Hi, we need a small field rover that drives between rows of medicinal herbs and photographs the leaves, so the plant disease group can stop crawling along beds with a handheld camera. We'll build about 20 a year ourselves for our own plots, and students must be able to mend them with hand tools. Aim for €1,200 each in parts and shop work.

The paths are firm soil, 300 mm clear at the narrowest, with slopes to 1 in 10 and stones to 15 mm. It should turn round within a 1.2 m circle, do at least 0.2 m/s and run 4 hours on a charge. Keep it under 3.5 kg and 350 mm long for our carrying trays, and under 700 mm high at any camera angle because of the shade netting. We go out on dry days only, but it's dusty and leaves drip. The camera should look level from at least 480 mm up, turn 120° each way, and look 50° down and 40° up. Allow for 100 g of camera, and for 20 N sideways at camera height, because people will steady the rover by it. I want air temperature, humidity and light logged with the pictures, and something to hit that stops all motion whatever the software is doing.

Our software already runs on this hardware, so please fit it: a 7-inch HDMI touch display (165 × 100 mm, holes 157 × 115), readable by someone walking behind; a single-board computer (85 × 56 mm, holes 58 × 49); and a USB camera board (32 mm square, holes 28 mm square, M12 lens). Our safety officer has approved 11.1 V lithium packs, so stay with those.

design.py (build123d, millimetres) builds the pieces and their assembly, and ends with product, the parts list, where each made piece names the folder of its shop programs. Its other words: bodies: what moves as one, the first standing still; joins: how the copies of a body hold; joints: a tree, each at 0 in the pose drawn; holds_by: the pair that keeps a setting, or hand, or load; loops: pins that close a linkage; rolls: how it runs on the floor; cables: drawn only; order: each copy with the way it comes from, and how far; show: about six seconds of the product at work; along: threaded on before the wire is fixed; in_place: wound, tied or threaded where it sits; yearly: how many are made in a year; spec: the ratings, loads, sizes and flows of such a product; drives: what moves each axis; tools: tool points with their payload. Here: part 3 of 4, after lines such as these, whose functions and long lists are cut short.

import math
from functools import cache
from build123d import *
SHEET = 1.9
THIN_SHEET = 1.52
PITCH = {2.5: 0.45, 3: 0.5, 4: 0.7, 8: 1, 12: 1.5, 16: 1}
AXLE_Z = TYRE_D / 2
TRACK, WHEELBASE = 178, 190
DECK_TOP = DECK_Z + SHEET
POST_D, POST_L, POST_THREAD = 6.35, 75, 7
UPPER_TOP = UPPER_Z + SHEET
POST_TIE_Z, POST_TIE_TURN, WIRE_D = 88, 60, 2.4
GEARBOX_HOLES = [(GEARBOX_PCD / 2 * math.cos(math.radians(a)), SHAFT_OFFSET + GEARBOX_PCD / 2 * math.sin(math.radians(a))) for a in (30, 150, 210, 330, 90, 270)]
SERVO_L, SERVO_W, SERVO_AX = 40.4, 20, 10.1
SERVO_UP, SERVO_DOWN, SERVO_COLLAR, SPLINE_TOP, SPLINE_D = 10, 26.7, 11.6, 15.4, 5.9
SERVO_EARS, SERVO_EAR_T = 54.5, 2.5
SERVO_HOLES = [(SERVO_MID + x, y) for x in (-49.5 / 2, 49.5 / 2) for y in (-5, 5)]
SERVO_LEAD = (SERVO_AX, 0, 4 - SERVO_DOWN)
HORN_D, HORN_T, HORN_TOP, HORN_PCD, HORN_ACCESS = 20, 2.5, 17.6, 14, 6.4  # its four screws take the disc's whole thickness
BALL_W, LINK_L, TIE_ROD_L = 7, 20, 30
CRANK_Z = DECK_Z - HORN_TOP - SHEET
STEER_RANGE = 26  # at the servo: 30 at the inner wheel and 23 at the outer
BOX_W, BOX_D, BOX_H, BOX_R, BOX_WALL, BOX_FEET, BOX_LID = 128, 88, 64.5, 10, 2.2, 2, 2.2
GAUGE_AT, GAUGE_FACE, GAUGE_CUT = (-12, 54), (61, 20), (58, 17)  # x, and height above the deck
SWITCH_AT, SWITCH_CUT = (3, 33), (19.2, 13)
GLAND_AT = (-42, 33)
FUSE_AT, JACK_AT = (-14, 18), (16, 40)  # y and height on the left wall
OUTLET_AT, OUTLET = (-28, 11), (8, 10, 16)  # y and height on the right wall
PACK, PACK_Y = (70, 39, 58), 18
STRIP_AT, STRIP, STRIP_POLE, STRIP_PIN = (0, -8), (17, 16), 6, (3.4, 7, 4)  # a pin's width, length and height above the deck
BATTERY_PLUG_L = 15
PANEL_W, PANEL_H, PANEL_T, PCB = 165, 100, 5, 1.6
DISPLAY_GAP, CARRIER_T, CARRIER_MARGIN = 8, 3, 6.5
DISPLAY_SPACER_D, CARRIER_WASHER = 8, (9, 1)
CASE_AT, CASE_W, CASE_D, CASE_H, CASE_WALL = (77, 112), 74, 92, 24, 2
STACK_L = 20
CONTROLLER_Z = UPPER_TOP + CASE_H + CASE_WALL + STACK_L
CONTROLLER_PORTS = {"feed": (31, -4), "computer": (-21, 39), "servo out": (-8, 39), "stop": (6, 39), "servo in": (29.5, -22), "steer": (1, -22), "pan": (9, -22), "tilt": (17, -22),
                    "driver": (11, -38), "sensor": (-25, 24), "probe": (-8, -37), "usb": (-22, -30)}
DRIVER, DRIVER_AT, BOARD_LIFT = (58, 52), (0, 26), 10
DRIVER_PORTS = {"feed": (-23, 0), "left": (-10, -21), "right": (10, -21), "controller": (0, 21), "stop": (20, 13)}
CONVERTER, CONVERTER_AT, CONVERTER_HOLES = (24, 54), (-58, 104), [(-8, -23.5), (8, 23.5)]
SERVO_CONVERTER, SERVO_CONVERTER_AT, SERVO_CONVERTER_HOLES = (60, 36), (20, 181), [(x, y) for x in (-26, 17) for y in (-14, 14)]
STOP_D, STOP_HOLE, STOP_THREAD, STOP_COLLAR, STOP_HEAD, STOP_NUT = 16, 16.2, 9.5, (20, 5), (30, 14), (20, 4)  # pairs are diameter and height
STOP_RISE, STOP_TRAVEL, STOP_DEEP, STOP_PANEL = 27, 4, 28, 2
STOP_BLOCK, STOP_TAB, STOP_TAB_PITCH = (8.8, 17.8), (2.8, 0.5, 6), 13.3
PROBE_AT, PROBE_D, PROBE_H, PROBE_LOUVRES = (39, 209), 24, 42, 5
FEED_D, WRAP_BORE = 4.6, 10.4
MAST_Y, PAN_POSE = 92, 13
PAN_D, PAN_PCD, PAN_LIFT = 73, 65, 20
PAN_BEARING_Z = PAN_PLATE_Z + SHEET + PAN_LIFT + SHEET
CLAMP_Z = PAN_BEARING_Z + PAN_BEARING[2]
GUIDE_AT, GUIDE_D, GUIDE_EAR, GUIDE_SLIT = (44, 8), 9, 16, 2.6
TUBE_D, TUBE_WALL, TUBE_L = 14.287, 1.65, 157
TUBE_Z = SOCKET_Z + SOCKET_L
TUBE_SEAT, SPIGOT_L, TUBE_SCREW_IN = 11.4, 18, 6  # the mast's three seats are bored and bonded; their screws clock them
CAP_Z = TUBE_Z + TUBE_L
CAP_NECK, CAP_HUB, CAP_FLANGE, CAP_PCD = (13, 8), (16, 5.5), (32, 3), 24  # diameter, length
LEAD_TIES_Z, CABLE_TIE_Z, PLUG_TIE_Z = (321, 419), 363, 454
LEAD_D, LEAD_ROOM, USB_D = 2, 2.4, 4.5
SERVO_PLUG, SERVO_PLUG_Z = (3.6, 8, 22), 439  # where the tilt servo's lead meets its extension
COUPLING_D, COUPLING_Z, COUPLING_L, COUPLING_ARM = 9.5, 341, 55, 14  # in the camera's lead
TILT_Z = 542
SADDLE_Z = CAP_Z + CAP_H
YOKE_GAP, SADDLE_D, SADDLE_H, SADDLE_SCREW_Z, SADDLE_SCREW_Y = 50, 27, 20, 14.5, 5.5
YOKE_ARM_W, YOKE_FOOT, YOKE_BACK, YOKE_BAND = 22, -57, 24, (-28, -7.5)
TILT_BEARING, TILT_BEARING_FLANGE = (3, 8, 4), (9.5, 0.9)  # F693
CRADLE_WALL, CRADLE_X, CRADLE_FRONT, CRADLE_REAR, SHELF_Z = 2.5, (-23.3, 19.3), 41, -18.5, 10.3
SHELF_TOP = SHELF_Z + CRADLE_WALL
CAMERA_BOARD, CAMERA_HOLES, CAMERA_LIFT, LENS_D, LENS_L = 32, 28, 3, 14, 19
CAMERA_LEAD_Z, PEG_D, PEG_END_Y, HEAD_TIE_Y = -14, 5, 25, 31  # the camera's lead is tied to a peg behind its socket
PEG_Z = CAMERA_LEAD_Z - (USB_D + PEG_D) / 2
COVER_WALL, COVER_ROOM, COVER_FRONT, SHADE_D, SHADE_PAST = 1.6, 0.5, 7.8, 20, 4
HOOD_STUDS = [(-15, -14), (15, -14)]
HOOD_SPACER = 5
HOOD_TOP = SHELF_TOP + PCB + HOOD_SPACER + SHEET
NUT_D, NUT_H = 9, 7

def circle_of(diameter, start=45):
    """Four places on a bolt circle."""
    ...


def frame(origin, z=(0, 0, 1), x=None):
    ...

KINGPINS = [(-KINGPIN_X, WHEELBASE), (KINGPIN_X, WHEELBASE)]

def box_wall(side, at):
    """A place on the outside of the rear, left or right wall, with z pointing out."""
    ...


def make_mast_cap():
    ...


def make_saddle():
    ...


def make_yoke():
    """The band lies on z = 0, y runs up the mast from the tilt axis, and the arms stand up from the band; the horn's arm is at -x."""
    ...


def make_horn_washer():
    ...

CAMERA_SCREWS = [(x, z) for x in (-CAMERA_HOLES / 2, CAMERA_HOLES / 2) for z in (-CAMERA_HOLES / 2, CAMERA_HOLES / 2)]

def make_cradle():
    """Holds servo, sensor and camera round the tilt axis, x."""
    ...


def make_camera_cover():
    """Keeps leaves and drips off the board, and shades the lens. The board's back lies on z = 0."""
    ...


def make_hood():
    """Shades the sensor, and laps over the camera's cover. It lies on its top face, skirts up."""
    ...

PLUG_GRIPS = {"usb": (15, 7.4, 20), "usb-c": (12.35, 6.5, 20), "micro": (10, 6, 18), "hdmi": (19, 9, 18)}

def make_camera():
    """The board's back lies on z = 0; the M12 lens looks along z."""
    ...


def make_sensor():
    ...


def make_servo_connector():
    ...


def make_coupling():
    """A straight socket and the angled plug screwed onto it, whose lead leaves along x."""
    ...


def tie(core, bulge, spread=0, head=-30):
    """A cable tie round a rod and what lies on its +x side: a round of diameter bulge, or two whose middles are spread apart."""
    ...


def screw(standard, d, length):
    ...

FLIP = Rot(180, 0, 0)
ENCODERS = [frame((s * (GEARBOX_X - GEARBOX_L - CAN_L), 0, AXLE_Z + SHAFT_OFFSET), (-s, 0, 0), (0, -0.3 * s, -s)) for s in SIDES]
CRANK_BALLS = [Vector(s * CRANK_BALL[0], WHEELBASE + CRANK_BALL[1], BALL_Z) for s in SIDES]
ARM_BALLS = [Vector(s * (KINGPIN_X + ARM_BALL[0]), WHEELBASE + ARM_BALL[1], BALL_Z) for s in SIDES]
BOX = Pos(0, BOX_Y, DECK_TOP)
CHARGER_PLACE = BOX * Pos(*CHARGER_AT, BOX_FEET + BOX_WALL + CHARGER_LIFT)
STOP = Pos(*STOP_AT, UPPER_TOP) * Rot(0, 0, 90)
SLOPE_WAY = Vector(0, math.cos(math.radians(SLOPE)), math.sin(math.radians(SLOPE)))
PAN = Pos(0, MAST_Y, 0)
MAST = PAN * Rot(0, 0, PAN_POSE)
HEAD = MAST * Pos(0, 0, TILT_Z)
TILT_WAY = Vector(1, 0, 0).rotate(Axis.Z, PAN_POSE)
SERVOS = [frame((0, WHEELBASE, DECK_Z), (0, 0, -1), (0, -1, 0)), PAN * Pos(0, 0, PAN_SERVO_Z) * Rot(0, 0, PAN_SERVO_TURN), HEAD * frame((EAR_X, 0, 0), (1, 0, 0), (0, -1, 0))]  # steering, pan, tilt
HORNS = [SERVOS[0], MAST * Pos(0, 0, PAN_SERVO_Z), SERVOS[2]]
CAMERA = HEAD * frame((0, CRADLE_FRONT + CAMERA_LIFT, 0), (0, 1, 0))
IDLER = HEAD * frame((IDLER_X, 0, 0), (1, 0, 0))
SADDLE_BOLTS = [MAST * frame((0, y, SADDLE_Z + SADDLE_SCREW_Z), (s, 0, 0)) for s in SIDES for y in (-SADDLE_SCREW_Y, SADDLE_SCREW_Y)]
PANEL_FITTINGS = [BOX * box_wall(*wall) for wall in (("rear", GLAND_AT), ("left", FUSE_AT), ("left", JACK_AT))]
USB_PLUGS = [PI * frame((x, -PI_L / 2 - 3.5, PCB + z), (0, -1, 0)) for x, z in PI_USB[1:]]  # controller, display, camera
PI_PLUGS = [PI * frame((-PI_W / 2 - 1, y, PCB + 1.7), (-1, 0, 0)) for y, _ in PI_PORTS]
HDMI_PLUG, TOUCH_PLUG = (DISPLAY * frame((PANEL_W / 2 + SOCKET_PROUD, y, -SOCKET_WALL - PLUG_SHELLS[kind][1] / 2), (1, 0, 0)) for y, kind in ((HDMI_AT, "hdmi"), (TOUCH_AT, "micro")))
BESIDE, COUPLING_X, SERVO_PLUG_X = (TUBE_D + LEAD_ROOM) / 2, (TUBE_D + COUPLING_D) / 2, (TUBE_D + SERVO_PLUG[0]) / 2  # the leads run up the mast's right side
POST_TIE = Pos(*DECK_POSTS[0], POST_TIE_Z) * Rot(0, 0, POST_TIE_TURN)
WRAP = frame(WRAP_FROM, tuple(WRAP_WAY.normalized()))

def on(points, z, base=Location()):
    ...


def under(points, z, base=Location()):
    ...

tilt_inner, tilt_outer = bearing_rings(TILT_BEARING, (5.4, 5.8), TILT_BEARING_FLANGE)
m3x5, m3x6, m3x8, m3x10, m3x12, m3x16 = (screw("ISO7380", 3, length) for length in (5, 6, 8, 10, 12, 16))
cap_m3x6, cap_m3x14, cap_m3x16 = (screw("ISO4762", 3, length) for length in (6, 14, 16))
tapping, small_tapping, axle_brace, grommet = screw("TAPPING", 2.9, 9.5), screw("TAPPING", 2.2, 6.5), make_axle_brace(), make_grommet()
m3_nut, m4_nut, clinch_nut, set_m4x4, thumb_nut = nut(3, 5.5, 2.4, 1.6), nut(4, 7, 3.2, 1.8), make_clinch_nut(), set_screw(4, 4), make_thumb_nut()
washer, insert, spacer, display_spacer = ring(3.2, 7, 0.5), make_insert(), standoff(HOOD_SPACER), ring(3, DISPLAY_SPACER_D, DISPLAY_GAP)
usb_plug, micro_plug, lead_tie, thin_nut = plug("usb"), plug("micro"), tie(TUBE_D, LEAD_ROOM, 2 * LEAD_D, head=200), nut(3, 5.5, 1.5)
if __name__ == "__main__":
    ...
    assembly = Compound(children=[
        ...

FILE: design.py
        MAST * Pos(0, 0, CAP_Z) * make_mast_cap(),  # Mast cap-1
        *[MAST * frame((0, TUBE_D / 2, z), (0, 1, 0)) * m3x8 for z in (TUBE_Z + TUBE_SCREW_IN, CAP_Z - TUBE_SCREW_IN)],  # Tube screw
        *[MAST * Pos(0, 0, z) * lead_tie for z in LEAD_TIES_Z],  # Lead tie
        MAST * Pos(0, 0, CABLE_TIE_Z) * tie(TUBE_D, COUPLING_D),  # Cable tie-1
        MAST * Pos(0, 0, PLUG_TIE_Z) * tie(TUBE_D, SERVO_PLUG[0], SERVO_PLUG[1] - SERVO_PLUG[0], head=200),  # Plug tie-1
        MAST * Pos(SERVO_PLUG_X, 0, SERVO_PLUG_Z) * make_servo_connector(),  # Servo connector-1
        MAST * Pos(COUPLING_X, 0, COUPLING_Z) * make_coupling(),  # Lead coupling-1
        MAST * Pos(0, 0, SADDLE_Z) * make_saddle(),  # Saddle-1
        *[p * m3x5 for p in on(circle_of(CAP_PCD), SADDLE_Z + SHEET, MAST)],  # Saddle screw
        HEAD * frame((0, -YOKE_BACK, 0), (0, 1, 0), (-1, 0, 0)) * make_yoke(),  # Yoke-1
        *[p * Pos(0, 0, YOKE_GAP / 2 + SHEET) * cap_m3x6 for p in SADDLE_BOLTS],  # Yoke screw
        *[p * Pos(0, 0, YOKE_GAP / 2 - SHEET) * FLIP * clinch_nut for p in SADDLE_BOLTS],  # Yoke nut
        HORNS[2] * Pos(0, 0, HORN_TOP + SHEET) * make_horn_washer(),  # Horn washer-1
        *[p * m3x6 for p in on(circle_of(HORN_PCD), HORN_TOP + SHEET + THIN_SHEET, HORNS[2])],  # Tilt horn screw
        IDLER * tilt_inner,  # Tilt bearing inner ring-1
        IDLER * tilt_outer,  # Tilt bearing outer ring-1
        IDLER * FLIP * m3x8,  # Idler screw-1
        IDLER * Pos(0, 0, TILT_BEARING[2]) * FLIP * insert,  # Idler insert-1
        HEAD * make_cradle(),  # Cradle-1
        *[p * tapping for p in on(SERVO_HOLES, SERVO_EAR_T, SERVOS[2])],  # Cradle screw
        CAMERA * make_camera(),  # Camera-1
        CAMERA * make_camera_cover(),  # Camera cover-1
        *[p * screw("TAPPING", 2.2, 13) for p in on(CAMERA_SCREWS, COVER_FRONT, CAMERA)],  # Camera screw
        HEAD * frame((0, HEAD_TIE_Y, PEG_Z), (0, 1, 0), (0, 0, 1)) * tie(PEG_D, USB_D, head=0),  # Head tie-1
        HEAD * Pos(0, 0, SHELF_TOP) * make_sensor(),  # Air and light sensor-1
        *[p * spacer for p in on(HOOD_STUDS, SHELF_TOP + PCB, HEAD)],  # Spacer
        HEAD * Pos(0, 0, HOOD_TOP) * Rot(0, 180, 0) * make_hood(),  # Hood-1
        *[p * cap_m3x16 for p in under(HOOD_STUDS, SHELF_Z, HEAD)],  # Hood screw
        *[p * thumb_nut for p in on(HOOD_STUDS, HOOD_TOP, HEAD)],  # Thumb nut
    ])


# ================================================================ wiring
def spot(place, x=0, y=0, z=0):
    return (place * Pos(x, y, z)).position


def way(body, *points, base=Location()):
    return [(body, spot(base, *p)) for p in points]


def lead(d, finish, stations, shift=None):
    """A cable through stations (body, point), heading at each from the one before to the one after."""
    points = [p + (shift[k] if shift else Vector()) for k, (_, p) in enumerate(stations)]
    legs = [(b - a).normalized() for a, b in zip(points, points[1:])]
    headings = [(a + b).normalized() for a, b in zip(legs[:1] + legs, legs + legs[-1:])]
    return {"d": d, "finish": finish, "through": [[body, [round(v, 2) for v in p], [round(v, 3) for v in h]] for (body, _), p, h in zip(stations, points, headings)]}


def flat_lead(d, finishes, stations, across):
    """Wires side by side; across is the way of its width, one for all stations or one for each."""
    across = [Vector(a).normalized() for a in (across if isinstance(across, list) else [across] * len(stations))]
    return [lead(d, finish, stations, [a * d * (k - (len(finishes) - 1) / 2) for a in across]) for k, finish in enumerate(finishes)]


def port(board, name, height):
    """Above a connector of the driver or the controller, and on it."""
    place = Pos(*DRIVER_AT, UPPER_TOP + BOARD_LIFT) if board is DRIVER_PORTS else Pos(*CASE_AT, CONTROLLER_Z)
    return way("chassis", (*board[name], PCB + height + 9), (*board[name], PCB + height), base=place)


def terminal(end):
    """In front of the 5 V converter's input (-1) or output (1) terminal, and on it."""
    return way("chassis", (-3 * end, end * 35, 8), (-3 * end, end * 26.5, 6), base=Pos(*CONVERTER_AT, UPPER_TOP + BOARD_LIFT))


def servo_terminal(end):
    """The same on the servos' converter."""
    return way("chassis", (SERVO_CONVERTER[0] / 2 + 9, 6 * end, 8), (SERVO_CONVERTER[0] / 2, 6 * end, 6), base=Pos(*SERVO_CONVERTER_AT, UPPER_TOP + BOARD_LIFT))


def charger_socket(x, y):
    return way("chassis", (x, y, PCB + 15), (x, y, PCB + 7), base=CHARGER_PLACE)


def stop_lead(side, stations, across):
    """A pair from the two tabs of the stop button's rear (-1) or front (1) contact."""
    tabs = way("chassis", *[(side * STOP_BLOCK[0] / 2, 0, -STOP_DEEP - STOP_TAB[2] - z) for z in (0, 5)], base=STOP)
    apart = [Vector(STOP_TAB_PITCH, 0, 0)] * 2 + [Vector(a).normalized() * 1.3 for a in across]
    return [lead(1.3, RED, tabs + stations, [a * k for a in apart]) for k in (-0.5, 0.5)]


def in_box(*points):
    return way("chassis", *points, base=BOX)


def plug_end(place, kind):
    return way("chassis", (0, 0, PLUG_GRIPS[kind][2] + 7), (0, 0, PLUG_GRIPS[kind][2]), base=place)


def fixed(*points):
    return way("chassis", *points)


def on_mast(*points):
    return way("mast", *points, base=MAST)


def on_head(*points):
    return way("head", *points, base=HEAD)


X, Y, Z = (1, 0, 0), (0, 1, 0), (0, 0, 1)
BLACK, RED, WHITE, ORANGE = "black rubber", "#c8202c plastic", "white plastic", "#e07a28 plastic"
PAIR, SERVO_WIRES, MOTOR_WIRES = [RED, BLACK], ["#6b3a22 plastic", RED, ORANGE], ["#c9c6d8 plastic"] * 6
GUIDE = PAN * Pos(*GUIDE_AT, CLAMP_Z)
SOCKET_ROWS = [tuple(spot(p, 1) - spot(p)) for p in ENCODERS]
MOTOR_SOCKETS = [way("chassis", (0, 16, 6.3), (0, 21, 6.3), base=p) for p in ENCODERS]

# Rails, with the currents that flow when every motor stalls at once on a pack at its 10 V cut-off:
#   11.1 V, 10 A: pack (15 A) -> 10 A quick fuse, which opens at 13.5 A -> main switch -> two branches. Every wire between it and the next fuse is 0.82 mm2 (16 A) or more.
#       Drives, 3.3 A (4.2 A on a full pack): gland -> keyed plug -> terminal strip -> driver board, 5 A fuse -> stop switch transistor -> two bridges, each behind a 0.65 A resettable fuse that trips at 1.3 A.
#       The rest, 6.7 A: white connector -> white lead, 2 x 0.82 mm2 -> controller board, where a 4 A fuse feeds the 5 V converter and the microcontroller (2.1 A), and a 7.5 A fuse the relay (4.6 A).
#   5 V, 3.6 A of 5 A: converter -> computer -> by USB the display and the camera. The microcontroller's own regulator feeds encoders, sensor and probe.
#   6 V, 6.9 A of 8 A: relay -> servo converter -> three headers, each behind a 2.5 A resettable fuse (a servo takes 0.8 A at rated torque and 2.3 A at stall).
#   Charging, 12.6 V, 1.5 A: socket, for any adapter of 9 to 24 V -> charger, which reads the pack's thermistor and leaves the socket's pin dead -> fuse -> pack.
# Stop button: one contact holds on the driver board's stop switch, the other feeds the relay's coil. It cuts wheels and servos with no software, and leaves the computer running.
#   The microcontroller reads it, and starts nothing until told to. It also stops the wheels after 0.5 s without commands, and its watchdog does so if it hangs.
# Each gear motor (2 A at stall): one MOSFET bridge of the driver board and two encoder inputs, by a flat six-wire lead; a ten-wire lead joins driver and controller.
# Each servo: a header of the controller, by three wires of 0.33 mm2 (5 A). Camera: USB, by the thick black lead.
# Air and light sensor (pressure, the head's temperature, and light, read with the head level): I2C, by the thin white four-core lead. Air probe (the crop's temperature and humidity): I2C, by a flat four-wire lead.
CABLES = [
    # in the battery box; the charger lies behind the fuse and ahead of the switch
    lead(WIRE_D, RED, way("chassis", (-PACK[0] / 2, 14, 45), (-44, 8, 42), (-34, -6, 34), (-22, -9, 24), (-32, FUSE_AT[0] + 3, FUSE_AT[1]), base=BOX)),
    lead(WIRE_D, RED, way("chassis", (-32, FUSE_AT[0] - 3, FUSE_AT[1]), (-20, -16, 20), (-4, -14, 29), (SWITCH_AT[0] - 3.5, -28, SWITCH_AT[1]), base=BOX)),
    lead(WIRE_D, RED, way("chassis", (SWITCH_AT[0] + 3.5, -28, SWITCH_AT[1]), (2, -15, 38), (-24, -14, 38), (-38, -20, 34), (GLAND_AT[0] + 1.2, -30, GLAND_AT[1]), base=BOX)),
    lead(WIRE_D, BLACK, way("chassis", (-PACK[0] / 2, 20, 45), (-49, 12, 46), (-48, -8, 40), (-44, -20, 34), (GLAND_AT[0] - 1.2, -30, GLAND_AT[1]), base=BOX)),
    lead(2, RED, way("chassis", (SWITCH_AT[0] + 3.5, -28, SWITCH_AT[1]), (14, -20, 31), (40, -24, 25), (53, OUTLET_AT[0] + 2, OUTLET_AT[1] + 1), (BOX_W / 2, OUTLET_AT[0] + 1, OUTLET_AT[1]), base=BOX)),
    lead(2, BLACK, way("chassis", (PACK[0] / 2, 14, 45), (45, 6, 40), (47, -18, 20), (54, OUTLET_AT[0] + 4, OUTLET_AT[1] + 2), (BOX_W / 2, OUTLET_AT[0] - 1, OUTLET_AT[1]), base=BOX)),
    *flat_lead(2, PAIR, in_box((-51, *JACK_AT), (-44, 11, 36), (-42, -2, 31), (-30, -22, 29), (-12, -28, 25)) + charger_socket(-18, -4)[1:], Y),
    lead(2, RED, charger_socket(-8.2, 8)[::-1] + in_box((0, -9, 25), (-14, -20, 22), (-24, -20, 19), (-32, FUSE_AT[0] - 3, FUSE_AT[1]))),
    lead(2, BLACK, charger_socket(-5.8, 8)[::-1] + in_box((14, -11, 33), (14, PACK_Y - PACK[1] / 2, 36))),
    *flat_lead(1, [WHITE] * 2, charger_socket(5, 9)[::-1] + in_box((25, -11, 33), (25, PACK_Y - PACK[1] / 2, 36)), X),

    lead(2, RED, way("chassis", (-4, -33, GAUGE_AT[1]), (0, -22, 50), (SWITCH_AT[0] + 4, -19, 39), (SWITCH_AT[0] + 3.5, -28, SWITCH_AT[1]), base=BOX)),
    lead(2, BLACK, way("chassis", (-8, -33, GAUGE_AT[1]), (-8, -18, 52), (-8, PACK_Y - PACK[1] / 2, 48), base=BOX)),
    # drive supply: a sheathed pair that the gland can grip, then two wires with their slack at the left
    lead(5, BLACK, way("chassis", (0, 0, -14), (0, 0, 0), (0, 0, 22), (0, 0, 26), base=PANEL_FITTINGS[0]) + fixed((-41, 33, 92), (-34, 30, 79), (-18, 35, 72), (-4, 30, 70))
         + way("chassis", *[(0, STRIP[1] / 2 + BATTERY_PLUG_L + y, STRIP_PIN[2]) for y in (4, 0)], base=Pos(*STRIP_AT, DECK_TOP))),
    lead(WIRE_D, RED, fixed((6, -16, 70), (-2, -24, 71), (-30, -16, 69), (-56, -10, 70)) + way("chassis", *[((POST_D + WIRE_D) / 2, 0, z) for z in (-6, 0, 6)], base=POST_TIE)
         + fixed((-65, 2, 106), (-61, 24, 102), (-56, 26, 80), (-64, 14, 76), (-68, 22, 92), (-55, 36, 116), (-58.5, 37, 134), (-58.5, 37, 148), (-57, 32, 164), (-48, 23, 171), (-36, 22, 166), (-27, 23.5, 159))),
    lead(WIRE_D, BLACK, fixed((-6, -16, 70), (-12, -21, 70), (-32, -12, 69), (-54, 10, 70), (-62, 26, 88), (-59, 38, 116), (-61.3, 37.5, 134), (-61.3, 37.5, 148), (-59, 35, 165), (-48, 26, 173), (-36, 27, 167), (-27, 28.5, 159))),
    # motors
    *flat_lead(1.3, MOTOR_WIRES, MOTOR_SOCKETS[1] + fixed((23, -28, 58), (28, -31, 72), (53, -30, 132), (53, -27, 146), (36, -14, 153), (16, -4, 168))
         + port(DRIVER_PORTS, "right", 6), [SOCKET_ROWS[1]] * 2 + [(-1, 0, 0)] * 8),
    *flat_lead(1.3, MOTOR_WIRES, MOTOR_SOCKETS[0]
         + fixed((-18, -18, 57), (-18, -4, 59), (-18, 4, 65), (-22, 8, 73), (-46, 8, 73), (-66, 8, 84), (-64, 14, 108), (-58, 22, 128), (-60, 23, 142), (-58, 17, 160), (-48, 14, 170), (-28, 8, 174))
         + port(DRIVER_PORTS, "left", 6),
               [SOCKET_ROWS[0]] * 2 + [X] * 3 + [(0, 1, 0.5)] * 9 + [X] * 2),
    lead(4, BLACK, port(DRIVER_PORTS, "controller", 7)[::-1] + fixed((14, 52, 186), (44, 56, 200), (74, 64, 210)) + port(CONTROLLER_PORTS, "driver", 7)),
    # the white feed, three turns of it taped together
    lead(FEED_D, WHITE, way("chassis", (0, OUTLET[2] / 2, 4), (0, OUTLET[2] / 2 + 7, 5), base=BOX * box_wall("right", OUTLET_AT)) + fixed((92, 66, 124))
         + way("chassis", (-2.7, 0, -10), (-2.7, 0, 0), (-2.7, 0, 50), (-4, 3, 64), (5, 5, 75), (12, 4, 64), (1.4, 2.4, 50), (1.4, 2.4, 0), (7, 3, -14), (2, -7, -27), (-5, -10, -16), (1.4, -2.4, 0),
               (1.4, -2.4, 50), base=WRAP)
         + fixed((125, 113, 195), (120, 113, 200), (113, 108, 196))),
    # converters
    *flat_lead(2, PAIR, way("chassis", (*CONTROLLER_PORTS["computer"], 6), (CONTROLLER_PORTS["computer"][0], 52, 6), base=Pos(*CASE_AT, CONTROLLER_Z))
         + fixed((36, 166, 190), (8, 146, 180), (-16, 110, 172), (-22, 78, 168), (-40, 65, 165)) + terminal(-1), Z),
    *flat_lead(2, PAIR, way("chassis", (*CONTROLLER_PORTS["servo out"], 6), (CONTROLLER_PORTS["servo out"][0], 54, 6), base=Pos(*CASE_AT, CONTROLLER_Z)) + fixed((70, 175, 178))
         + servo_terminal(-1), [X, X, (1, -1, 0), (0, -1, 0), (0, -1, 0)]),
    *flat_lead(WIRE_D, PAIR, port(CONTROLLER_PORTS, "servo in", 11)[::-1] + fixed((105, 112, 217), (102, 150, 212), (92, 178, 190), (74, 187, 166)) + servo_terminal(1), [X] * 4 + [(1, 1, 0), Y, Y, Y]),
    lead(4, BLACK, plug_end(PI_PLUGS[0], "usb-c")[::-1] + fixed((-10, 147, 154), (-38, 153, 158), (-55, 150, 160)) + terminal(1)),
    # stop button
    *stop_lead(1, fixed((-38, 188, 94), (-25, 189, 106), (-22, 189, 130), (-22, 189, 146), (-17, 184, 170), (10, 172, 188), (56, 170, 208)) + port(CONTROLLER_PORTS, "stop", 7), [Y] * 7 + [(1, 1, 0), X]),
    *stop_lead(-1, fixed((-38, 178, 94), (-25, 176, 106), (-22, 176, 130), (-22, 175, 144), (-20, 165, 151), (-16, 140, 148), (-4, 100, 148), (16, 70, 156), (20, 52, 171))
         + port(DRIVER_PORTS, "stop", 7), [Y] * 2 + [(-1, 1, 0)] + [(-1, 0, 0)] * 8),
    # the air probe's lead runs round the box with the steering lead, and rises at the left
    *flat_lead(1, [MOTOR_WIRES[0]] * 4, way("chassis", (0, -8, 3.5), (0, -14, 3.5), base=Pos(*PROBE_AT, DECK_TOP))
         + fixed((50, 176, 69), (65, 162, 69), (69, 140, 69), (76, 100, 69), (72, 70, 69), (48, 62, 69), (18, 44, 69), (9, 34, 76), (3, 32, 94), (-22, 30, 110), (-46, 29, 122), (-58, 29, 134), (-58.5, 29, 146),
                 (-60, 36, 160), (-56, 60, 176), (-30, 70, 180), (16, 68, 186), (50, 70, 210)) + port(CONTROLLER_PORTS, "probe", 7), [Z] * 8 + [(1, 0, 1), X, (1, 1, 0)] + [Y] * 4 + [(0, 1, -1)] + [(0, 0, -1)] * 3 + [Y] * 3),
    # display and microcontroller
    *flat_lead(2.4, [BLACK] * 4, way("chassis", (0, 0, PLUG_GRIPS["hdmi"][2]), base=HDMI_PLUG)
         + fixed((107, 2, 199), (101, 4, 180), (92, 4, 158), (84, 2, 141), (72, 6, 132), (61, 22, 133), (60, 27, 143), (58, 23, 162), (48, 19, 172), (22, 32, 178), (15, 70, 160), (13, 112, 153))
               + plug_end(PI_PLUGS[1], "micro"), [tuple(SLOPE_WAY)] + [(1, 0.3, 0)] * 4 + [(1, 1, 0), Y, Y, Y, Y, Z, Z, Z, Z, Z]),
    lead(3.5, BLACK, plug_end(TOUCH_PLUG, "micro")[::-1] + fixed((116, 22, 212), (104, 26, 184), (96, 24, 162)) + plug_end(USB_PLUGS[1], "usb")),
    lead(3.5, BLACK, plug_end(USB_PLUGS[0], "usb")[::-1] + fixed((70, 32, 174), (58, 42, 190), (55, 60, 196))
         + way("chassis", (CONTROLLER_PORTS["usb"][0], CONTROLLER_PORTS["usb"][1] - 9, 7), (*CONTROLLER_PORTS["usb"], PCB + 4), base=Pos(*CASE_AT, CONTROLLER_Z))),
    # steering and pan servos
    lead(3, BLACK, way("chassis", SERVO_LEAD, (SERVO_AX + 4, -2, SERVO_LEAD[2] - 2), base=SERVOS[0])
         + fixed((30, 168, 92), (62, 162, 94), (70, 130, 96), (75, 76, 98), (56, 56, 105), (26, 50, 108), (2, 46, 88), (3, 39, 70), (20, 20, 68), (48, 30, 69), (46, 52, 72), (56, 46, 100),
         (60, 37, 142), (66, 40, 176), (76, 68, 212))
         + port(CONTROLLER_PORTS, "steer", 9)),
    # a servo's brown wire goes on pin 1 of its header, the ground, which is the front pin
    *flat_lead(1.3, SERVO_WIRES, way("chassis", SERVO_LEAD, (SERVO_AX + 8, 0, SERVO_LEAD[2]), base=SERVOS[1]) + fixed((36, 72, 202), (66, 82, 220)) + port(CONTROLLER_PORTS, "pan", 9), (0, -1, 0)),
    # up the mast
    lead(USB_D, BLACK, on_head(*[(0, y, CAMERA_LEAD_Z) for y in (CRADLE_FRONT - 2, HEAD_TIE_Y, PEG_END_Y)], (0.5, 15, -17))
         + on_mast((3, 0, 517), (10, -12, 510), (28, -18, 508), (50, -16, 492), (72, -12, 464), (90, -14, 420), (68, -12, 397), (40, 0, COUPLING_Z + COUPLING_L),
         (COUPLING_X + COUPLING_ARM, 0, COUPLING_Z + COUPLING_L))),
    lead(USB_D, BLACK, on_mast((COUPLING_X, 0, COUPLING_Z), (COUPLING_X, 0, COUPLING_Z - 8), (14.5, -1, 320), (17, -3, 301))
         + fixed((34, 84, 272), (56, 80, 252), (84, 72, 226), (101, 56, 200), (106, 34, 176), (100, 28, 164)) + plug_end(USB_PLUGS[2], "usb")),
    *flat_lead(1.3, SERVO_WIRES, way("head", SERVO_LEAD, (SERVO_AX + 5, 0, SERVO_LEAD[2]), base=SERVOS[2])
         + on_mast((-12, -18, 526), (-11, -18, 511), (-22, -20, 484), (-23, -16, 462), (-16, -6, 456), (-10, 8, 468), (2, 13, 474), (BESIDE + 1.3, 3, 472), (SERVO_PLUG_X, 0, SERVO_PLUG_Z + SERVO_PLUG[2] + 4),
         (SERVO_PLUG_X, 0, SERVO_PLUG_Z + SERVO_PLUG[2])), [X] * 9 + [(1, 1, 0), Y, Y]),
    *flat_lead(1.3, [BLACK] * 3, on_mast((SERVO_PLUG_X, 0, SERVO_PLUG_Z), (SERVO_PLUG_X, 0, SERVO_PLUG_Z - 5), (BESIDE, 1, LEAD_TIES_Z[1] + 2), (BESIDE, 1, LEAD_TIES_Z[1] - 3), (7.6, 4.4, 402), (7.5, 4, CABLE_TIE_Z), (7.6, 4, 336),
         (BESIDE, 1, LEAD_TIES_Z[0] + 2), (BESIDE, 1, LEAD_TIES_Z[0] - 3), (16, 8, 296), (22, 16, 276)) + way("chassis", (1, 0, 14), (1, 0, 2), (1, 0, -10), (1, 0, -17), (7, 0, -25), base=GUIDE) + fixed((80, 96, 223))
         + port(CONTROLLER_PORTS, "tilt", 9), Y),
    # the sensor's lead leaves the yoke behind the right arm, clear of the gap that the camera closes over the saddle
    lead(LEAD_D, WHITE, on_head((-7, 4, SHELF_TOP + PCB + 2), (-7, 14, SHELF_TOP + PCB + 2), (-3, 28, 16), (9, 34, 16.5), (16, 34.5, 11.5), (17, 34.5, 0), (15, 28, -14), (14, 8, -17))
         + on_mast((16, -3, 513), (19, -11, 501), (19, -18, 486), (17, -11, 475), (14, 2, 464), (12.5, 7.5, 450), (12, -1, 432), (BESIDE, -2, LEAD_TIES_Z[1] + 3), (BESIDE + 0.3, -2, LEAD_TIES_Z[1] - 3), (22, -8, 408), (28, -10, 395),
         (15, -8, 378), (7.8, -4.4, CABLE_TIE_Z + 4), (7.6, -4.2, 350), (7.8, -4, 336), (BESIDE, -2, LEAD_TIES_Z[0]), (10, 1, 308), (13, 12, 296), (18, 19, 275))
         + way("chassis", (-1, 0, 14), (-1, 0, 2), (-1, 0, -10), (-1, 0, -17), (2, 8, -26), base=GUIDE) + port(CONTROLLER_PORTS, "sensor", 7)),
]


# ================================================================ the product
def each(name, *numbers):
    """Copies of a piece, by their numbers or ranges."""
    return [f"{name}-{k}" for n in numbers for k in (n if isinstance(n, range) else [n])]


def first(name, count):
    return each(name, range(1, count + 1))


def made(name, material, finish):
    return name, {"folder": name.lower().replace(" ", "_"), "material": material, "finish": finish}


def unit(name, material, finish, grams, **more):
    return {"bought": name, "material": material, "finish": finish, "grams": grams, **more}


def thread(d, start, end, male=False, pitch=None):
    return {"male": male, "d": d, "pitch": pitch or PITCH[d], "from": list(start), "to": list(end)}


def put(copies, way_in=None, travel=40):
    step = {"put": [copies] if isinstance(copies, str) else copies}
    return {**step, "from": [round(v, 5) for v in way_in], "travel": travel} if way_in is not None else step


def hinge(name, on_body, moves, at, axis, **more):
    return {"name": name, "type": "hinge", "on": on_body, "moves": moves, "at": list(at), "axis": list(axis), **more}


def servo(k):
    return [f"Servo case-{k}", f"Servo output-{k}", f"Servo horn-{k}"]


def wheel_bearing(k):
    return [f"Wheel bearing inner ring-{k}", f"Wheel bearing outer ring-{k}"]


ALUMINIUM_SHEET, ALUMINIUM_BAR, STAINLESS = "aluminium 5052-H32", "aluminium 6061-T6", "stainless steel 303"
BRIGHT, DARK, DARK_NYLON = "anodised aluminium", "#19191b paint", "#1c1c1e plastic"
MOTOR = "gear motor 37 mm, 520 can, 12 V, 200 rpm, 0.18 N m rated, 0.65 N m and 2 A at stall, with Hall encoder"
SERVO = "digital servo, standard size, metal gears, 270 deg, 6 V, 1.8 N m, with eyelets and round 25T horn"
LINK = "M3 ball link, nylon, with steel ball"
PAN_RACE = "ball bearing 6809-2RS C2, 45 x 58 x 7"  # its two tight fits take up the small C2 clearance, so the mast can't rock
STOP_BUTTON = "emergency stop button 16 mm, 30 mm head, twist release, 2 NC"
SCREEN = "7-inch HDMI touch display, 1024 x 600, 5 V 2.5 W"
ABOVE, BELOW, AHEAD, BEHIND, LEFT, RIGHT = (Vector(v) for v in (Z, (0, 0, -1), Y, (0, -1, 0), (-1, 0, 0), X))
HANDS = [(1, "left", LEFT), (2, "right", RIGHT)]
STANDARD = {
    "ISO7380 M3x5": ["Bracket screw", "Crank screw", "Saddle screw", "Display screw"],
    "ISO7380 M3x6": ["Motor screw", "Case screw", "Kingpin screw", "Axle screw", "Horn screw", "Board screw", "Stand screw", "Tilt horn screw"],
    "ISO7380 M3x8": ["Post screw", "Brace screw", "Disc screw", "Tube screw", "Idler screw"],
    "ISO7380 M3x10": ["Servo screw", "Foot screw"],
    "ISO7380 M3x12": ["Strip screw"],
    "ISO7380 M3x16": ["Ring screw", "Turntable screw"],
    "ISO7380 M4x8": ["Probe screw"],
    "ISO7380 M4x10": ["Wheel screw"],
    "ISO4762 M3x6": ["Yoke screw"],
    "ISO4762 M3x14": ["Link screw"],
    "ISO4762 M3x16": ["Hood screw"],
    "ISO4026 M4x4": ["Set screw"],
    "ISO4026 M3x20": ["Foot cross pin"],
    "TAPPING 2.9x9.5": ["Box screw", "Cradle screw"],
    "TAPPING 2.2x6.5": ["Computer screw", "Charger screw"],
    "TAPPING 2.2x13": ["Camera screw"],
    "ISO10511 M3": ["Servo nut", "Crank nut", "Strip nut"],
    "ISO10511 M4": ["Wheel nut"],
    "ISO4035 M3": ["Jam nut"],
    "ISO7089 M3": ["Axle washer"],
    "CLINCH M3": ["Clinch nut", "Case nut", "Yoke nut"],
    "INSERT M3x4": ["Case insert", "Idler insert"],
    "ROD M3x30": ["Tie rod"],
}

MAST_TIES = [*first("Lead tie", 2), "Cable tie-1", "Plug tie-1"]
THREADLOCKED = {  # what each screw that turns or shakes goes into
    **{f"Hex coupler-{k}": [f"Wheel screw-{k}", f"Set screw-{k}"] for k in (1, 2)},
    **{f"Gear motor-{k}": each("Motor screw", range(4 * k - 3, 4 * k + 1)) for k in (1, 2)},
    **{f"Motor bracket-{k}": each("Bracket screw", range(4 * k - 3, 4 * k + 1)) for k in (1, 2)},
    **{f"Stub axle-{k}": [f"Axle screw-{k}"] for k in (1, 2)},
    **{f"Kingpin-{k}": [f"Kingpin screw-{k}", f"Plate screw-{k}"] for k in (1, 2)},
    **{f"Axle brace-{k}": [f"Brace screw-{k}", f"Plate screw-{k + 2}"] for k in (1, 2)},
    **{f"Knuckle-{k}": [f"Link screw-{k + 2}"] for k in (1, 2)},
    "Servo output-1": ["Horn screw-1"], "Servo output-3": ["Horn screw-2"],
    "Servo horn-1": first("Crank screw", 4), "Servo horn-2": first("Turntable screw", 4), "Servo horn-3": first("Tilt horn screw", 4),
    **{f"Post-{k}": each("Post screw", k, k + 4) for k in range(1, 5)},
    **{f"Post-{k + 4}": [f"Post screw-{k + 8}", f"Pan standoff-{k}"] for k in range(1, 5)},
    **{f"Pan standoff-{k}": [f"Ring screw-{k}"] for k in range(1, 5)},
    **{f"Clinch nut-{k}": [f"Stand screw-{k}"] for k in range(1, 5)},
    **{f"Yoke nut-{k}": [f"Yoke screw-{k}"] for k in range(1, 5)},
    **{f"Spacer-{k}": [f"Hood screw-{k}"] for k in (1, 2)},  # so the studs stay fast when the thumb nuts come off
    "Air probe-1": ["Probe screw-1"],
    "Turntable-1": first("Foot screw", 4) + first("Disc screw", 4), "Mast socket-1": ["Foot cross pin-1", "Tube screw-1"], "Mast cap-1": ["Tube screw-2", *first("Saddle screw", 4)], "Idler insert-1": ["Idler screw-1"],
}


def drive_steps(k, side, out):
    return [
        {"group": f"{side} drive", "steps": [
            put(f"Motor bracket-{k}"), put([f"{part}-{k}" for part in ("Gear motor", "Motor shaft", "Encoder board", "Encoder cover")], -out), put(each("Motor screw", range(4 * k - 3, 4 * k + 1)), out),
            put(f"Hex coupler-{k}", out), put(f"Set screw-{k}", ABOVE)]},
        put(f"@{side} drive", BELOW, 60)]


def knuckle_steps(k, side, out):
    return [
        {"group": f"{side} hub", "steps": [
            put(f"Knuckle-{k}"), put(wheel_bearing(2 * k - 1), -out), put(wheel_bearing(2 * k), out), put(f"Stub axle-{k}", out), put(f"Axle washer-{k}", -out), put(f"Axle screw-{k}", -out),
            put(f"Kingpin bush-{k}", ABOVE), put(f"Kingpin bush-{k + 2}", BELOW)]},
        put(f"@{side} hub", BELOW)]


def tie_rod_steps(k, side, out):
    return [
        {"group": f"{side} track link", "steps": [
            put(f"Tie rod-{k}"), put(f"Jam nut-{2 * k - 1}", -out), put(f"Jam nut-{2 * k}", out), put([f"Ball link-{2 * k - 1}", f"Link ball-{2 * k - 1}"], -out), put([f"Ball link-{2 * k}", f"Link ball-{2 * k}"], out)]},
        put(f"@{side} track link", BEHIND)]


def wheel_steps(k, out, fastener):
    return [{"group": f"wheel {k}", "steps": [put(f"Rim-{k}"), put(f"Tyre-{k}", out)]}, put(f"@wheel {k}", out), put(f"Wheel washer-{k}", out), put(fastener, out)]


product = {
    "name": "Crop inspection rover with camera mast",
    "yearly": 20,
    "pieces": {
        **dict([
            *[made(name, ALUMINIUM_SHEET, BRIGHT) for name in ("Lower deck", "Upper deck", "Display bracket", "Pan plate", "Pan disc", "Saddle", "Hood", "Horn washer")],
            *[made(name, ALUMINIUM_SHEET, DARK) for name in ("Axle plate", "Steering crank", "Pan base ring", "Pan clamp ring", "Yoke")],
            *[made(name, ALUMINIUM_BAR, BRIGHT) for name in ("Post", "Axle brace", "Pan housing", "Mast cap")],
            *[made(name, ALUMINIUM_BAR, DARK) for name in ("Turntable", "Mast socket")],
            *[made(name, STAINLESS, "stainless steel") for name in ("Kingpin", "Stub axle")],
            *[made(name, "PA12", DARK_NYLON) for name in ("Rim", "Computer case", "Computer lid", "Cradle", "Camera cover")],
            *[made(name, "PA12", "#e9e7e1 plastic") for name in ("Battery box", "Battery lid")],
            made("Mast foot", ALUMINIUM_BAR, "#f2f1ec paint"),
            made("Knuckle", ALUMINIUM_BAR, "black anodised aluminium"),
            made("Mast tube", ALUMINIUM_BAR, "#84927c paint"),
            made("Motor bracket", "steel DC01", "black paint"),
            made("Hex coupler", "brass C360", "brass"),
            made("Display carrier", "acrylic", "clear"),
            made("Controller board", "FR4", "#14694a plastic"),
            made("Driver board", "FR4", "#a81e22 plastic"),
        ]),
        **{name: {"bought": size, **({"finish": "stainless steel", "material": "stainless steel 304"} if size.startswith("ISO") else {})} for size, names in STANDARD.items() for name in names},
        "Wheel washer": unit("large or penny washer ISO7093 M4, 12 x 1, zinc steel", "mild steel", "zinc steel", 0.77),
        "Carrier screw": unit("button head screw M3 x 8 with captive washer 9 x 1 and nylon locking patch", "stainless steel 304", "stainless steel", 1, threads=[thread(3, (0, 0, -0.5), (0, 0, CARRIER_WASHER[1] - 8), male=True)]),
        "Plate screw": unit("hexagon socket countersunk screw ISO10642 M3 x 8", "stainless steel 304", "stainless steel", 0.58, threads=[thread(3, (0, 0, -2.4), (0, 0, -8), male=True)]),
        "Tyre": unit("model car road tyre 65 x 26 for a 52 mm rim", "rubber NR", "black rubber", 24),
        "Gear motor": unit(MOTOR, "steel", "zinc steel", 138, threads=[thread(3, (x, y, 0), (x, y, -3.5)) for x, y in GEARBOX_HOLES]),
        "Motor shaft": unit(MOTOR, "steel", "steel", 6),
        "Encoder board": unit(MOTOR, "FR4", DARK_NYLON, 8),
        "Encoder cover": unit(MOTOR, "PA6", "#d8d4cc plastic", 3),
        "Servo case": unit(SERVO, "PA6-GF30", DARK_NYLON, 58),
        "Servo output": unit(SERVO, "steel", "steel", 1.2, threads=[thread(3, (0, 0, SPLINE_TOP), (0, 0, SPLINE_TOP - 5))]),
        "Servo horn": unit(SERVO, "aluminium", BRIGHT, 2.5, threads=[thread(3, (x, y, HORN_TOP), (x, y, HORN_TOP - HORN_T)) for x, y in circle_of(HORN_PCD)]),
        "Ball link": unit(LINK, "PA6", DARK_NYLON, 0.6, threads=[thread(3, (LINK_L, 0, 0), (LINK_L - 10, 0, 0))]),
        "Link ball": unit(LINK, "stainless steel", "stainless steel", 0.6),
        "Kingpin bush": unit("flanged plain bush 6 x 8 x 4, flange 12, plastic", "filled pa6 with solid lubricant", "dark grey plastic", 0.22),
        "Wheel bearing inner ring": unit("flanged ball bearing F685-ZZ, 5 x 11 x 5", "bearing steel", "ground steel", 0.7),
        "Wheel bearing outer ring": unit("flanged ball bearing F685-ZZ, 5 x 11 x 5", "bearing steel", "ground steel", 1.5),
        "Pan bearing inner ring": unit(PAN_RACE, "bearing steel", "ground steel", 16),
        "Pan bearing outer ring": unit(PAN_RACE, "bearing steel", "ground steel", 24),
        "Tilt bearing inner ring": unit("flanged ball bearing F693-ZZ, 3 x 8 x 4", "bearing steel", "ground steel", 0.3),
        "Tilt bearing outer ring": unit("flanged ball bearing F693-ZZ, 3 x 8 x 4", "bearing steel", "ground steel", 0.6),
        "Battery pack": unit("lithium-ion pack 3S2P 18650, 11.1 V 7 Ah, 15 A, with protection board and thermistor", "lithium-ion cells in shrink film", "#2a55a8 plastic", 310),
        "Charger": unit("3S lithium-ion charger module, 9 to 24 V in, 12.6 V 1.5 A out, with input fuse, reverse and blocking diodes and thermistor input", "FR4", "#1f3f8f plastic", 10),
        "Foam pad": unit("self-adhesive foam pad 50 x 30 x 6", "foam", "black foam", 1),
        "Foam strip": unit("self-adhesive foam strip 24 x 12 x 3", "foam", "black foam", 0.1),
        "Charge gauge": unit("snap-in battery gauge 61 x 20, 12 V", "ABS", DARK_NYLON, 12),
        "Main switch": unit("snap-in rocker switch 21 x 15, 1-pole, 10 A", "PA6", DARK_NYLON, 4),
        "Cable gland": unit("nylon cable gland M12 x 1.5 for 3 to 6 mm", "PA6", DARK_NYLON, 4, threads=[thread(12, (0, 0, 0), (0, 0, -8), male=True)]),
        "Fuse holder": unit("panel fuse holder M12 with 5 x 20 fuse, 10 A quick-acting to UL 248-14", "PA6", DARK_NYLON, 6, threads=[thread(12, (0, 0, 0), (0, 0, -10), male=True)]),
        "Charge socket": {"bought": "JACK 5.5x2.1"},
        "Panel nut": unit("nylon panel nut M12 x 1.5, 15 across flats", "PA6", DARK_NYLON, 0.4, threads=[thread(12, (0, 0, 0), (0, 0, 3))]),
        "Socket nut": unit("panel nut M8 x 1, 10 across flats", "brass", "nickel", 0.6, threads=[thread(8, (0, 0, 0), (0, 0, 2))]),
        "Power connector": unit("two-pin latching power connector pair, 3.96 pitch, 10 A", "PA6", WHITE, 2),
        "Terminal strip": unit("pluggable terminal strip, 2 poles, 16 A, socket half with screw clamps", "PA6", WHITE, 5),
        "Battery plug": unit("keyed plug half for a pluggable terminal strip, 2 poles, 16 A, with cord grip", "PA6", WHITE, 3),
        "Stop button": unit(STOP_BUTTON, "PA6", DARK_NYLON, 5, threads=[thread(STOP_D, (0, 0, -STOP_THREAD), (0, 0, -0.5), male=True)]),
        "Stop button head": unit(STOP_BUTTON, "PA6", RED, 6),
        "Stop button nut": unit(STOP_BUTTON, "PA6", "grey plastic", 1.5, threads=[thread(STOP_D, (0, 0, 0.1 - STOP_PANEL - STOP_NUT[1]), (0, 0, -STOP_PANEL))]),
        "Stop button contacts": unit(STOP_BUTTON, "PA6", "grey plastic", 5),
        "Air probe": unit("I2C temperature and humidity probe, 5 V, in a louvred radiation shield 24 x 42 with M4 foot", "ASA", WHITE, 8, threads=[thread(4, (0, 0, 0), (0, 0, 7))]),
        "Cable wrap": unit("black harness tape, wound 50 long", "fabric", "black rubber", 3),
        "Converter": unit("step-down converter module, 8 to 36 V in, adjustable, 5 A", "FR4", "#1f3f8f plastic", 20),
        "Servo converter": unit("synchronous step-down converter module with heat sink, 8 to 36 V in, set to 6 V, 8 A", "FR4", "#1f3f8f plastic", 45),
        "Computer": unit("single-board computer 85 x 56, 4 GB, 5 V 3 A, with heat sink", "FR4", "#1c7a48 plastic", 52),
        "USB plug": unit("moulded USB-A plug of a lead", "PVC", DARK_NYLON, 6),
        "Power plug": unit("moulded USB-C plug of a lead, 5 A", "PVC", DARK_NYLON, 3),
        "Small plug": unit("moulded micro-HDMI plug of a lead", "PVC", DARK_NYLON, 3),
        "HDMI plug": unit("moulded HDMI plug of a flat lead", "PVC", DARK_NYLON, 7),
        "Touch plug": unit("moulded micro-USB plug of a lead", "PVC", WHITE, 3),
        "Display board": unit(SCREEN, "FR4", "#dfe3e8 plastic", 75),
        "Display panel": unit(SCREEN, "steel", "#aeb7c8 paint", 130),
        "Display glass": unit(SCREEN, "glass", "#e4f1fb plastic", 45),
        "Display flex": unit(SCREEN, "polyimide", "#b99a55 plastic", 0.2),
        "Camera": unit("USB camera module 32 x 32 with M12 lens, 5 V 1 W", "FR4", DARK_NYLON, 14),
        "Air and light sensor": unit("I2C air pressure, temperature and light sensor module, 5 V", "FR4", "#c9ccd0 plastic", 4),
        "Lead guide": unit("slit snap-in rubber cable boot for a 9 mm hole", "rubber EPDM", "black rubber", 1),
        "Grommet": unit("oval rubber grommet for a 12 x 30 slot in 2 mm sheet", "rubber EPDM", "black rubber", 1),
        "Servo connector": unit("three-pole servo connector pair, plug and socket, 3 A", "PA6", "#d9c520 plastic", 0.8),
        "Lead coupling": unit("M8 four-pole connector pair, angled plug and straight socket", "PVC", DARK_NYLON, 9),
        **{name: unit("nylon cable tie 3.6 wide", "PA6", WHITE, 0.4, flexible=True) for name in ("Lead tie", "Cable tie", "Plug tie", "Post tie", "Head tie")},
        "Spacer": unit("hexagon standoff M3 x 5, female-female, 5.5 across flats, brass", "brass", "nickel", 0.88, threads=[thread(3, (0, 0, 0), (0, 0, HOOD_SPACER))]),
        "Display spacer": unit("round spacer M3 x 8, threaded, outside 8, steel", "steel", "nickel", 2.7, threads=[thread(3, (0, 0, 0), (0, 0, DISPLAY_GAP))]),
        "Thumb nut": unit("knurled thumb nut M3, 9 x 7", "stainless steel", "stainless steel", 3, threads=[thread(3, (0, 0, 0), (0, 0, NUT_H))]),
        "Board standoff": unit("hexagon standoff M3 x 10, female-female, 5.5 across flats, brass", "brass", "brass", 1.76, threads=[thread(3, (0, 0, z), (0, 0, BOARD_LIFT / 2)) for z in (0, BOARD_LIFT)]),
        **{name: unit(f"male-female hexagon standoff M3 x {length} + 6, 5.5 across flats, brass", "brass", finish, 4.4, threads=[thread(3, (0, 0, -0.75), (0, 0, -6), male=True), thread(3, (0, 0, length), (0, 0, length - 6))])
           for name, length, finish in (("Stack standoff", STACK_L, "black paint"), ("Pan standoff", PAN_LIFT, "nickel"))},
    },
    "bodies": {
        "chassis": ["Lower deck-1"],
        **{f"{side} rear wheel": [f"{part}-{k}" for part in ("Motor shaft", "Hex coupler", "Set screw", "Rim", "Tyre", "Wheel washer", "Wheel screw")] for k, side, _ in HANDS},
        "stop button": ["Stop button head-1"],
        "crank": ["Servo output-1", "Servo horn-1", "Horn screw-1", "Steering crank-1", *first("Crank screw", 4), *each("Link ball", 1, 3), *first("Link screw", 2), *first("Crank nut", 2)],
        **{f"{side} tie rod": [f"Tie rod-{k}", *each("Ball link", 2 * k - 1, 2 * k), *each("Jam nut", 2 * k - 1, 2 * k)] for k, side, _ in HANDS},
        **{f"{side} knuckle": [f"Knuckle-{k}", *each("Kingpin bush", k, k + 2), *each("Wheel bearing outer ring", 2 * k - 1, 2 * k), f"Link ball-{2 * k}", f"Link screw-{k + 2}"] for k, side, _ in HANDS},
        **{f"{side} front wheel": [f"Rim-{k + 2}", f"Tyre-{k + 2}", f"Wheel washer-{k + 2}", *[f"{part}-{k}" for part in ("Stub axle", "Axle washer", "Axle screw", "Wheel nut")], *each("Wheel bearing inner ring", 2 * k - 1, 2 * k)] for k, side, _ in HANDS},
        "mast": [*each("Servo output", 2, 3), *each("Servo horn", 2, 3), "Horn screw-2", "Pan bearing inner ring-1", "Pan disc-1", *first("Disc screw", 4), "Turntable-1", *first("Turntable screw", 4), "Mast foot-1", *first("Foot screw", 4),
                 "Foot cross pin-1", "Mast socket-1", "Mast tube-1", "Mast cap-1", *first("Tube screw", 2), *MAST_TIES, "Servo connector-1", "Lead coupling-1", "Saddle-1", *first("Saddle screw", 4), "Yoke-1", *first("Yoke screw", 4), *first("Yoke nut", 4),
                 "Horn washer-1", *first("Tilt horn screw", 4), "Tilt bearing outer ring-1"],
        "head": ["Cradle-1", "Servo case-3", *first("Cradle screw", 4), "Tilt bearing inner ring-1", "Idler screw-1", "Idler insert-1", "Camera-1", *first("Camera screw", 4), "Air and light sensor-1", *first("Spacer", 2),
                 "Camera cover-1", "Head tie-1", "Hood-1", *first("Hood screw", 2), *first("Thumb nut", 2)],
    },
    "joins": [
        *[[f"Tyre-{k}", f"Rim-{k}", "glue"] for k in range(1, 5)],
        *[[f"Kingpin bush-{k}", f"Knuckle-{2 - k % 2}", "press"] for k in range(1, 5)],
        *[[f"Wheel bearing outer ring-{k}", f"Knuckle-{(k + 1) // 2}", "press"] for k in range(1, 5)],  # light fits: the flanges and the axle screw keep the rings in
        ["Tilt bearing outer ring-1", "Yoke-1", "press"],
        ["Pan bearing outer ring-1", "Pan housing-1", "press"], ["Pan bearing inner ring-1", "Turntable-1", "press"],  # light fits; both rings are also clamped between their faces
        ["Mast socket-1", "Mast foot-1", "glue"], ["Mast socket-1", "Mast tube-1", "glue"], ["Mast cap-1", "Mast tube-1", "glue"],  # retaining compound on bare seats
        *[[f"Clinch nut-{k}", f"Display bracket-{1 + (k - 1) // 2 % 2}", "press"] for k in range(1, 9)],  # the sheet flows into their knurl and groove
        *[[copy, "Upper deck-1", "press"] for copy in first("Case nut", 4)], *[[copy, "Saddle-1", "press"] for copy in first("Yoke nut", 4)],  # clinched likewise
        *[[copy, "Computer case-1", "press"] for copy in first("Case insert", 4)], ["Idler insert-1", "Cradle-1", "press"],  # knurled, and melted in hot
        *[[copy, "Computer-1", "press"] for copy in [*first("USB plug", 3), "Power plug-1", "Small plug-1"]],  # held by the sockets' springs, and pulled by hand
        ["HDMI plug-1", "Display board-1", "press"], ["Touch plug-1", "Display board-1", "press"], ["Battery plug-1", "Terminal strip-1", "press"],  # plugged in likewise
        ["Charge gauge-1", "Battery box-1", "snap"], ["Main switch-1", "Battery box-1", "snap"], ["Foam pad-1", "Battery lid-1", "glue"], *[[copy, "Battery box-1", "glue"] for copy in first("Foam strip", 2)],
        ["Power connector-1", "Battery box-1", "glue"],  # only the socket half is glued, and the plug latches into it
        ["Lead guide-1", "Pan clamp ring-1", "snap"], ["Grommet-1", "Lower deck-1", "snap"], *[[copy, "Upper deck-1", "snap"] for copy in each("Grommet", 2, 3, 4)],
        *[[copy, "Mast tube-1", "tie"] for copy in MAST_TIES],
        ["Plug tie-1", "Servo connector-1", "tie"], ["Cable tie-1", "Lead coupling-1", "tie"], ["Post tie-1", "Post-1", "tie"], ["Head tie-1", "Cradle-1", "tie"],
        ["Cable wrap-1", "Stack standoff-3", "glue"],  # wound round it, and stuck by its own adhesive
        *[[copy, host, "glue"] for host, screws in THREADLOCKED.items() for copy in screws],  # medium threadlocker, which a key undoes
    ],
    "joints": [
        *[hinge(f"{side} drive", "chassis", f"{side} rear wheel", (out.X * TRACK / 2, 0, AXLE_Z), LEFT) for _, side, out in HANDS],
        hinge("steer", "chassis", "crank", (0, WHEELBASE, CRANK_Z), Z, range=[-STEER_RANGE, STEER_RANGE]),
        *[hinge(f"{side} link", "crank", f"{side} tie rod", CRANK_BALLS[k - 1], Z) for k, side, _ in HANDS],  # ball joints at both ends of the rods, moving in one plane
        *[hinge(f"{side} kingpin", "chassis", f"{side} knuckle", (*KINGPINS[k - 1], AXLE_Z), Z) for k, side, _ in HANDS],
        *[hinge(f"{side} front axle", f"{side} knuckle", f"{side} front wheel", (out.X * TRACK / 2, WHEELBASE, AXLE_Z), LEFT) for _, side, out in HANDS],
        hinge("pan", "chassis", "mast", (0, MAST_Y, PAN_BEARING_Z), Z, range=[-135 - PAN_POSE, 135 - PAN_POSE]),
        hinge("tilt", "mast", "head", (0, MAST_Y, TILT_Z), TILT_WAY, range=[-60, 45]),
        {"name": "stop", "type": "slide", "on": "chassis", "moves": "stop button", "at": list(spot(STOP, z=STOP_RISE)), "axis": list(BELOW), "range": [0, STOP_TRAVEL], "holds_by": ["Stop button-1", "Stop button head-1"]},
    ],
    "loops": [{"between": [f"{side} tie rod", f"{side} knuckle"], "at": list(ARM_BALLS[k - 1]), "axis": list(Z)} for k, side, _ in HANDS],
    "rolls": {"along": list(Y), "wheels": [["left drive", "Tyre-1"], ["right drive", "Tyre-2"], ["left front axle", "Tyre-3"], ["right front axle", "Tyre-4"]]},
    "drives": [
        *[{"joint": f"{side} drive", "by": [f"Gear motor-{k}", f"Motor shaft-{k}"], "rated": 0.18, "peak": 0.65, "speed": 1200} for k, side, _ in HANDS],
        *[{"joint": joint, "by": servo(k)[:2], "rated": 0.6, "peak": 1.8, "speed": speed} for k, joint, speed in ((1, "steer", 300), (2, "pan", 60), (3, "tilt", 90))],
    ],
    # Pan and tilt speeds are the controller's limits; the servos would run at 300 deg/s.
    # The wheels' speed is the motors' own. The controller holds the rover to 0.25 m/s and ramps it at 1.5 m/s2, where 5.3 would lift the front wheels;
    # a dead stop from there frees 0.1 J, where 0.6 would tip it over, and a stone puts 1.6 N m at most on the steering servo.
    "tools": [{"on": "Camera-1", "at": list(spot(CAMERA, z=LENS_L)), "payload_kg": 0.1}],
    "cables": CABLES,
    "order": [
        # running gear
        put("Lower deck-1"), put("Grommet-1", ABOVE), put(first("Post", 4), ABOVE), put(first("Post screw", 4), BELOW),
        put("Terminal strip-1", ABOVE), put("Strip screw-1", ABOVE), put("Strip nut-1", BELOW), put("Air probe-1", ABOVE), put("Probe screw-1", BELOW),
        *[step for hand in HANDS for step in drive_steps(*hand)], put(first("Bracket screw", 8), ABOVE),
        put(servo(1), BELOW, 60), put(first("Servo screw", 4), ABOVE), put(first("Servo nut", 4), BELOW),
        put("Horn screw-1", BELOW), put("Steering crank-1", BELOW), put(first("Crank screw", 4), BELOW),
        put(first("Kingpin", 2) + first("Axle brace", 2), BELOW), put(first("Kingpin screw", 2) + first("Brace screw", 2), ABOVE),
        *[step for hand in HANDS for step in knuckle_steps(*hand)], put("Axle plate-1", BELOW), put(first("Plate screw", 4), BELOW),
        *[step for hand in HANDS for step in tie_rod_steps(*hand)], put(first("Link screw", 2), BELOW), {"put": first("Crank nut", 2), "path": [[0, 0, 8], [0, -50, 0]]}, put(each("Link screw", 3, 4), ABOVE),
        # battery box
        {"group": "battery", "steps": [
            put("Battery box-1"), put("Charger-1", ABOVE, 70), put(first("Charger screw", 2), ABOVE, 70),
            put(["Charge gauge-1", "Main switch-1", "Cable gland-1"], BEHIND), put("Panel nut-1", AHEAD, 12), put(["Fuse holder-1", "Charge socket-1"], LEFT), put("Panel nut-2", RIGHT, 34), put("Socket nut-1", RIGHT, 14),
            put("Power connector-1", RIGHT), put("Foam strip-1", LEFT, 10), put("Foam strip-2", BEHIND, 10), put("Battery pack-1", ABOVE, 70),
            {"group": "lid", "steps": [put("Battery lid-1"), put("Foam pad-1", BELOW)]}, put("@lid", ABOVE), put(first("Box screw", 4), ABOVE)]},
        *[step for k, _, out in HANDS for step in wheel_steps(k, out, f"Wheel screw-{k}") + wheel_steps(k + 2, out, f"Wheel nut-{k}")],
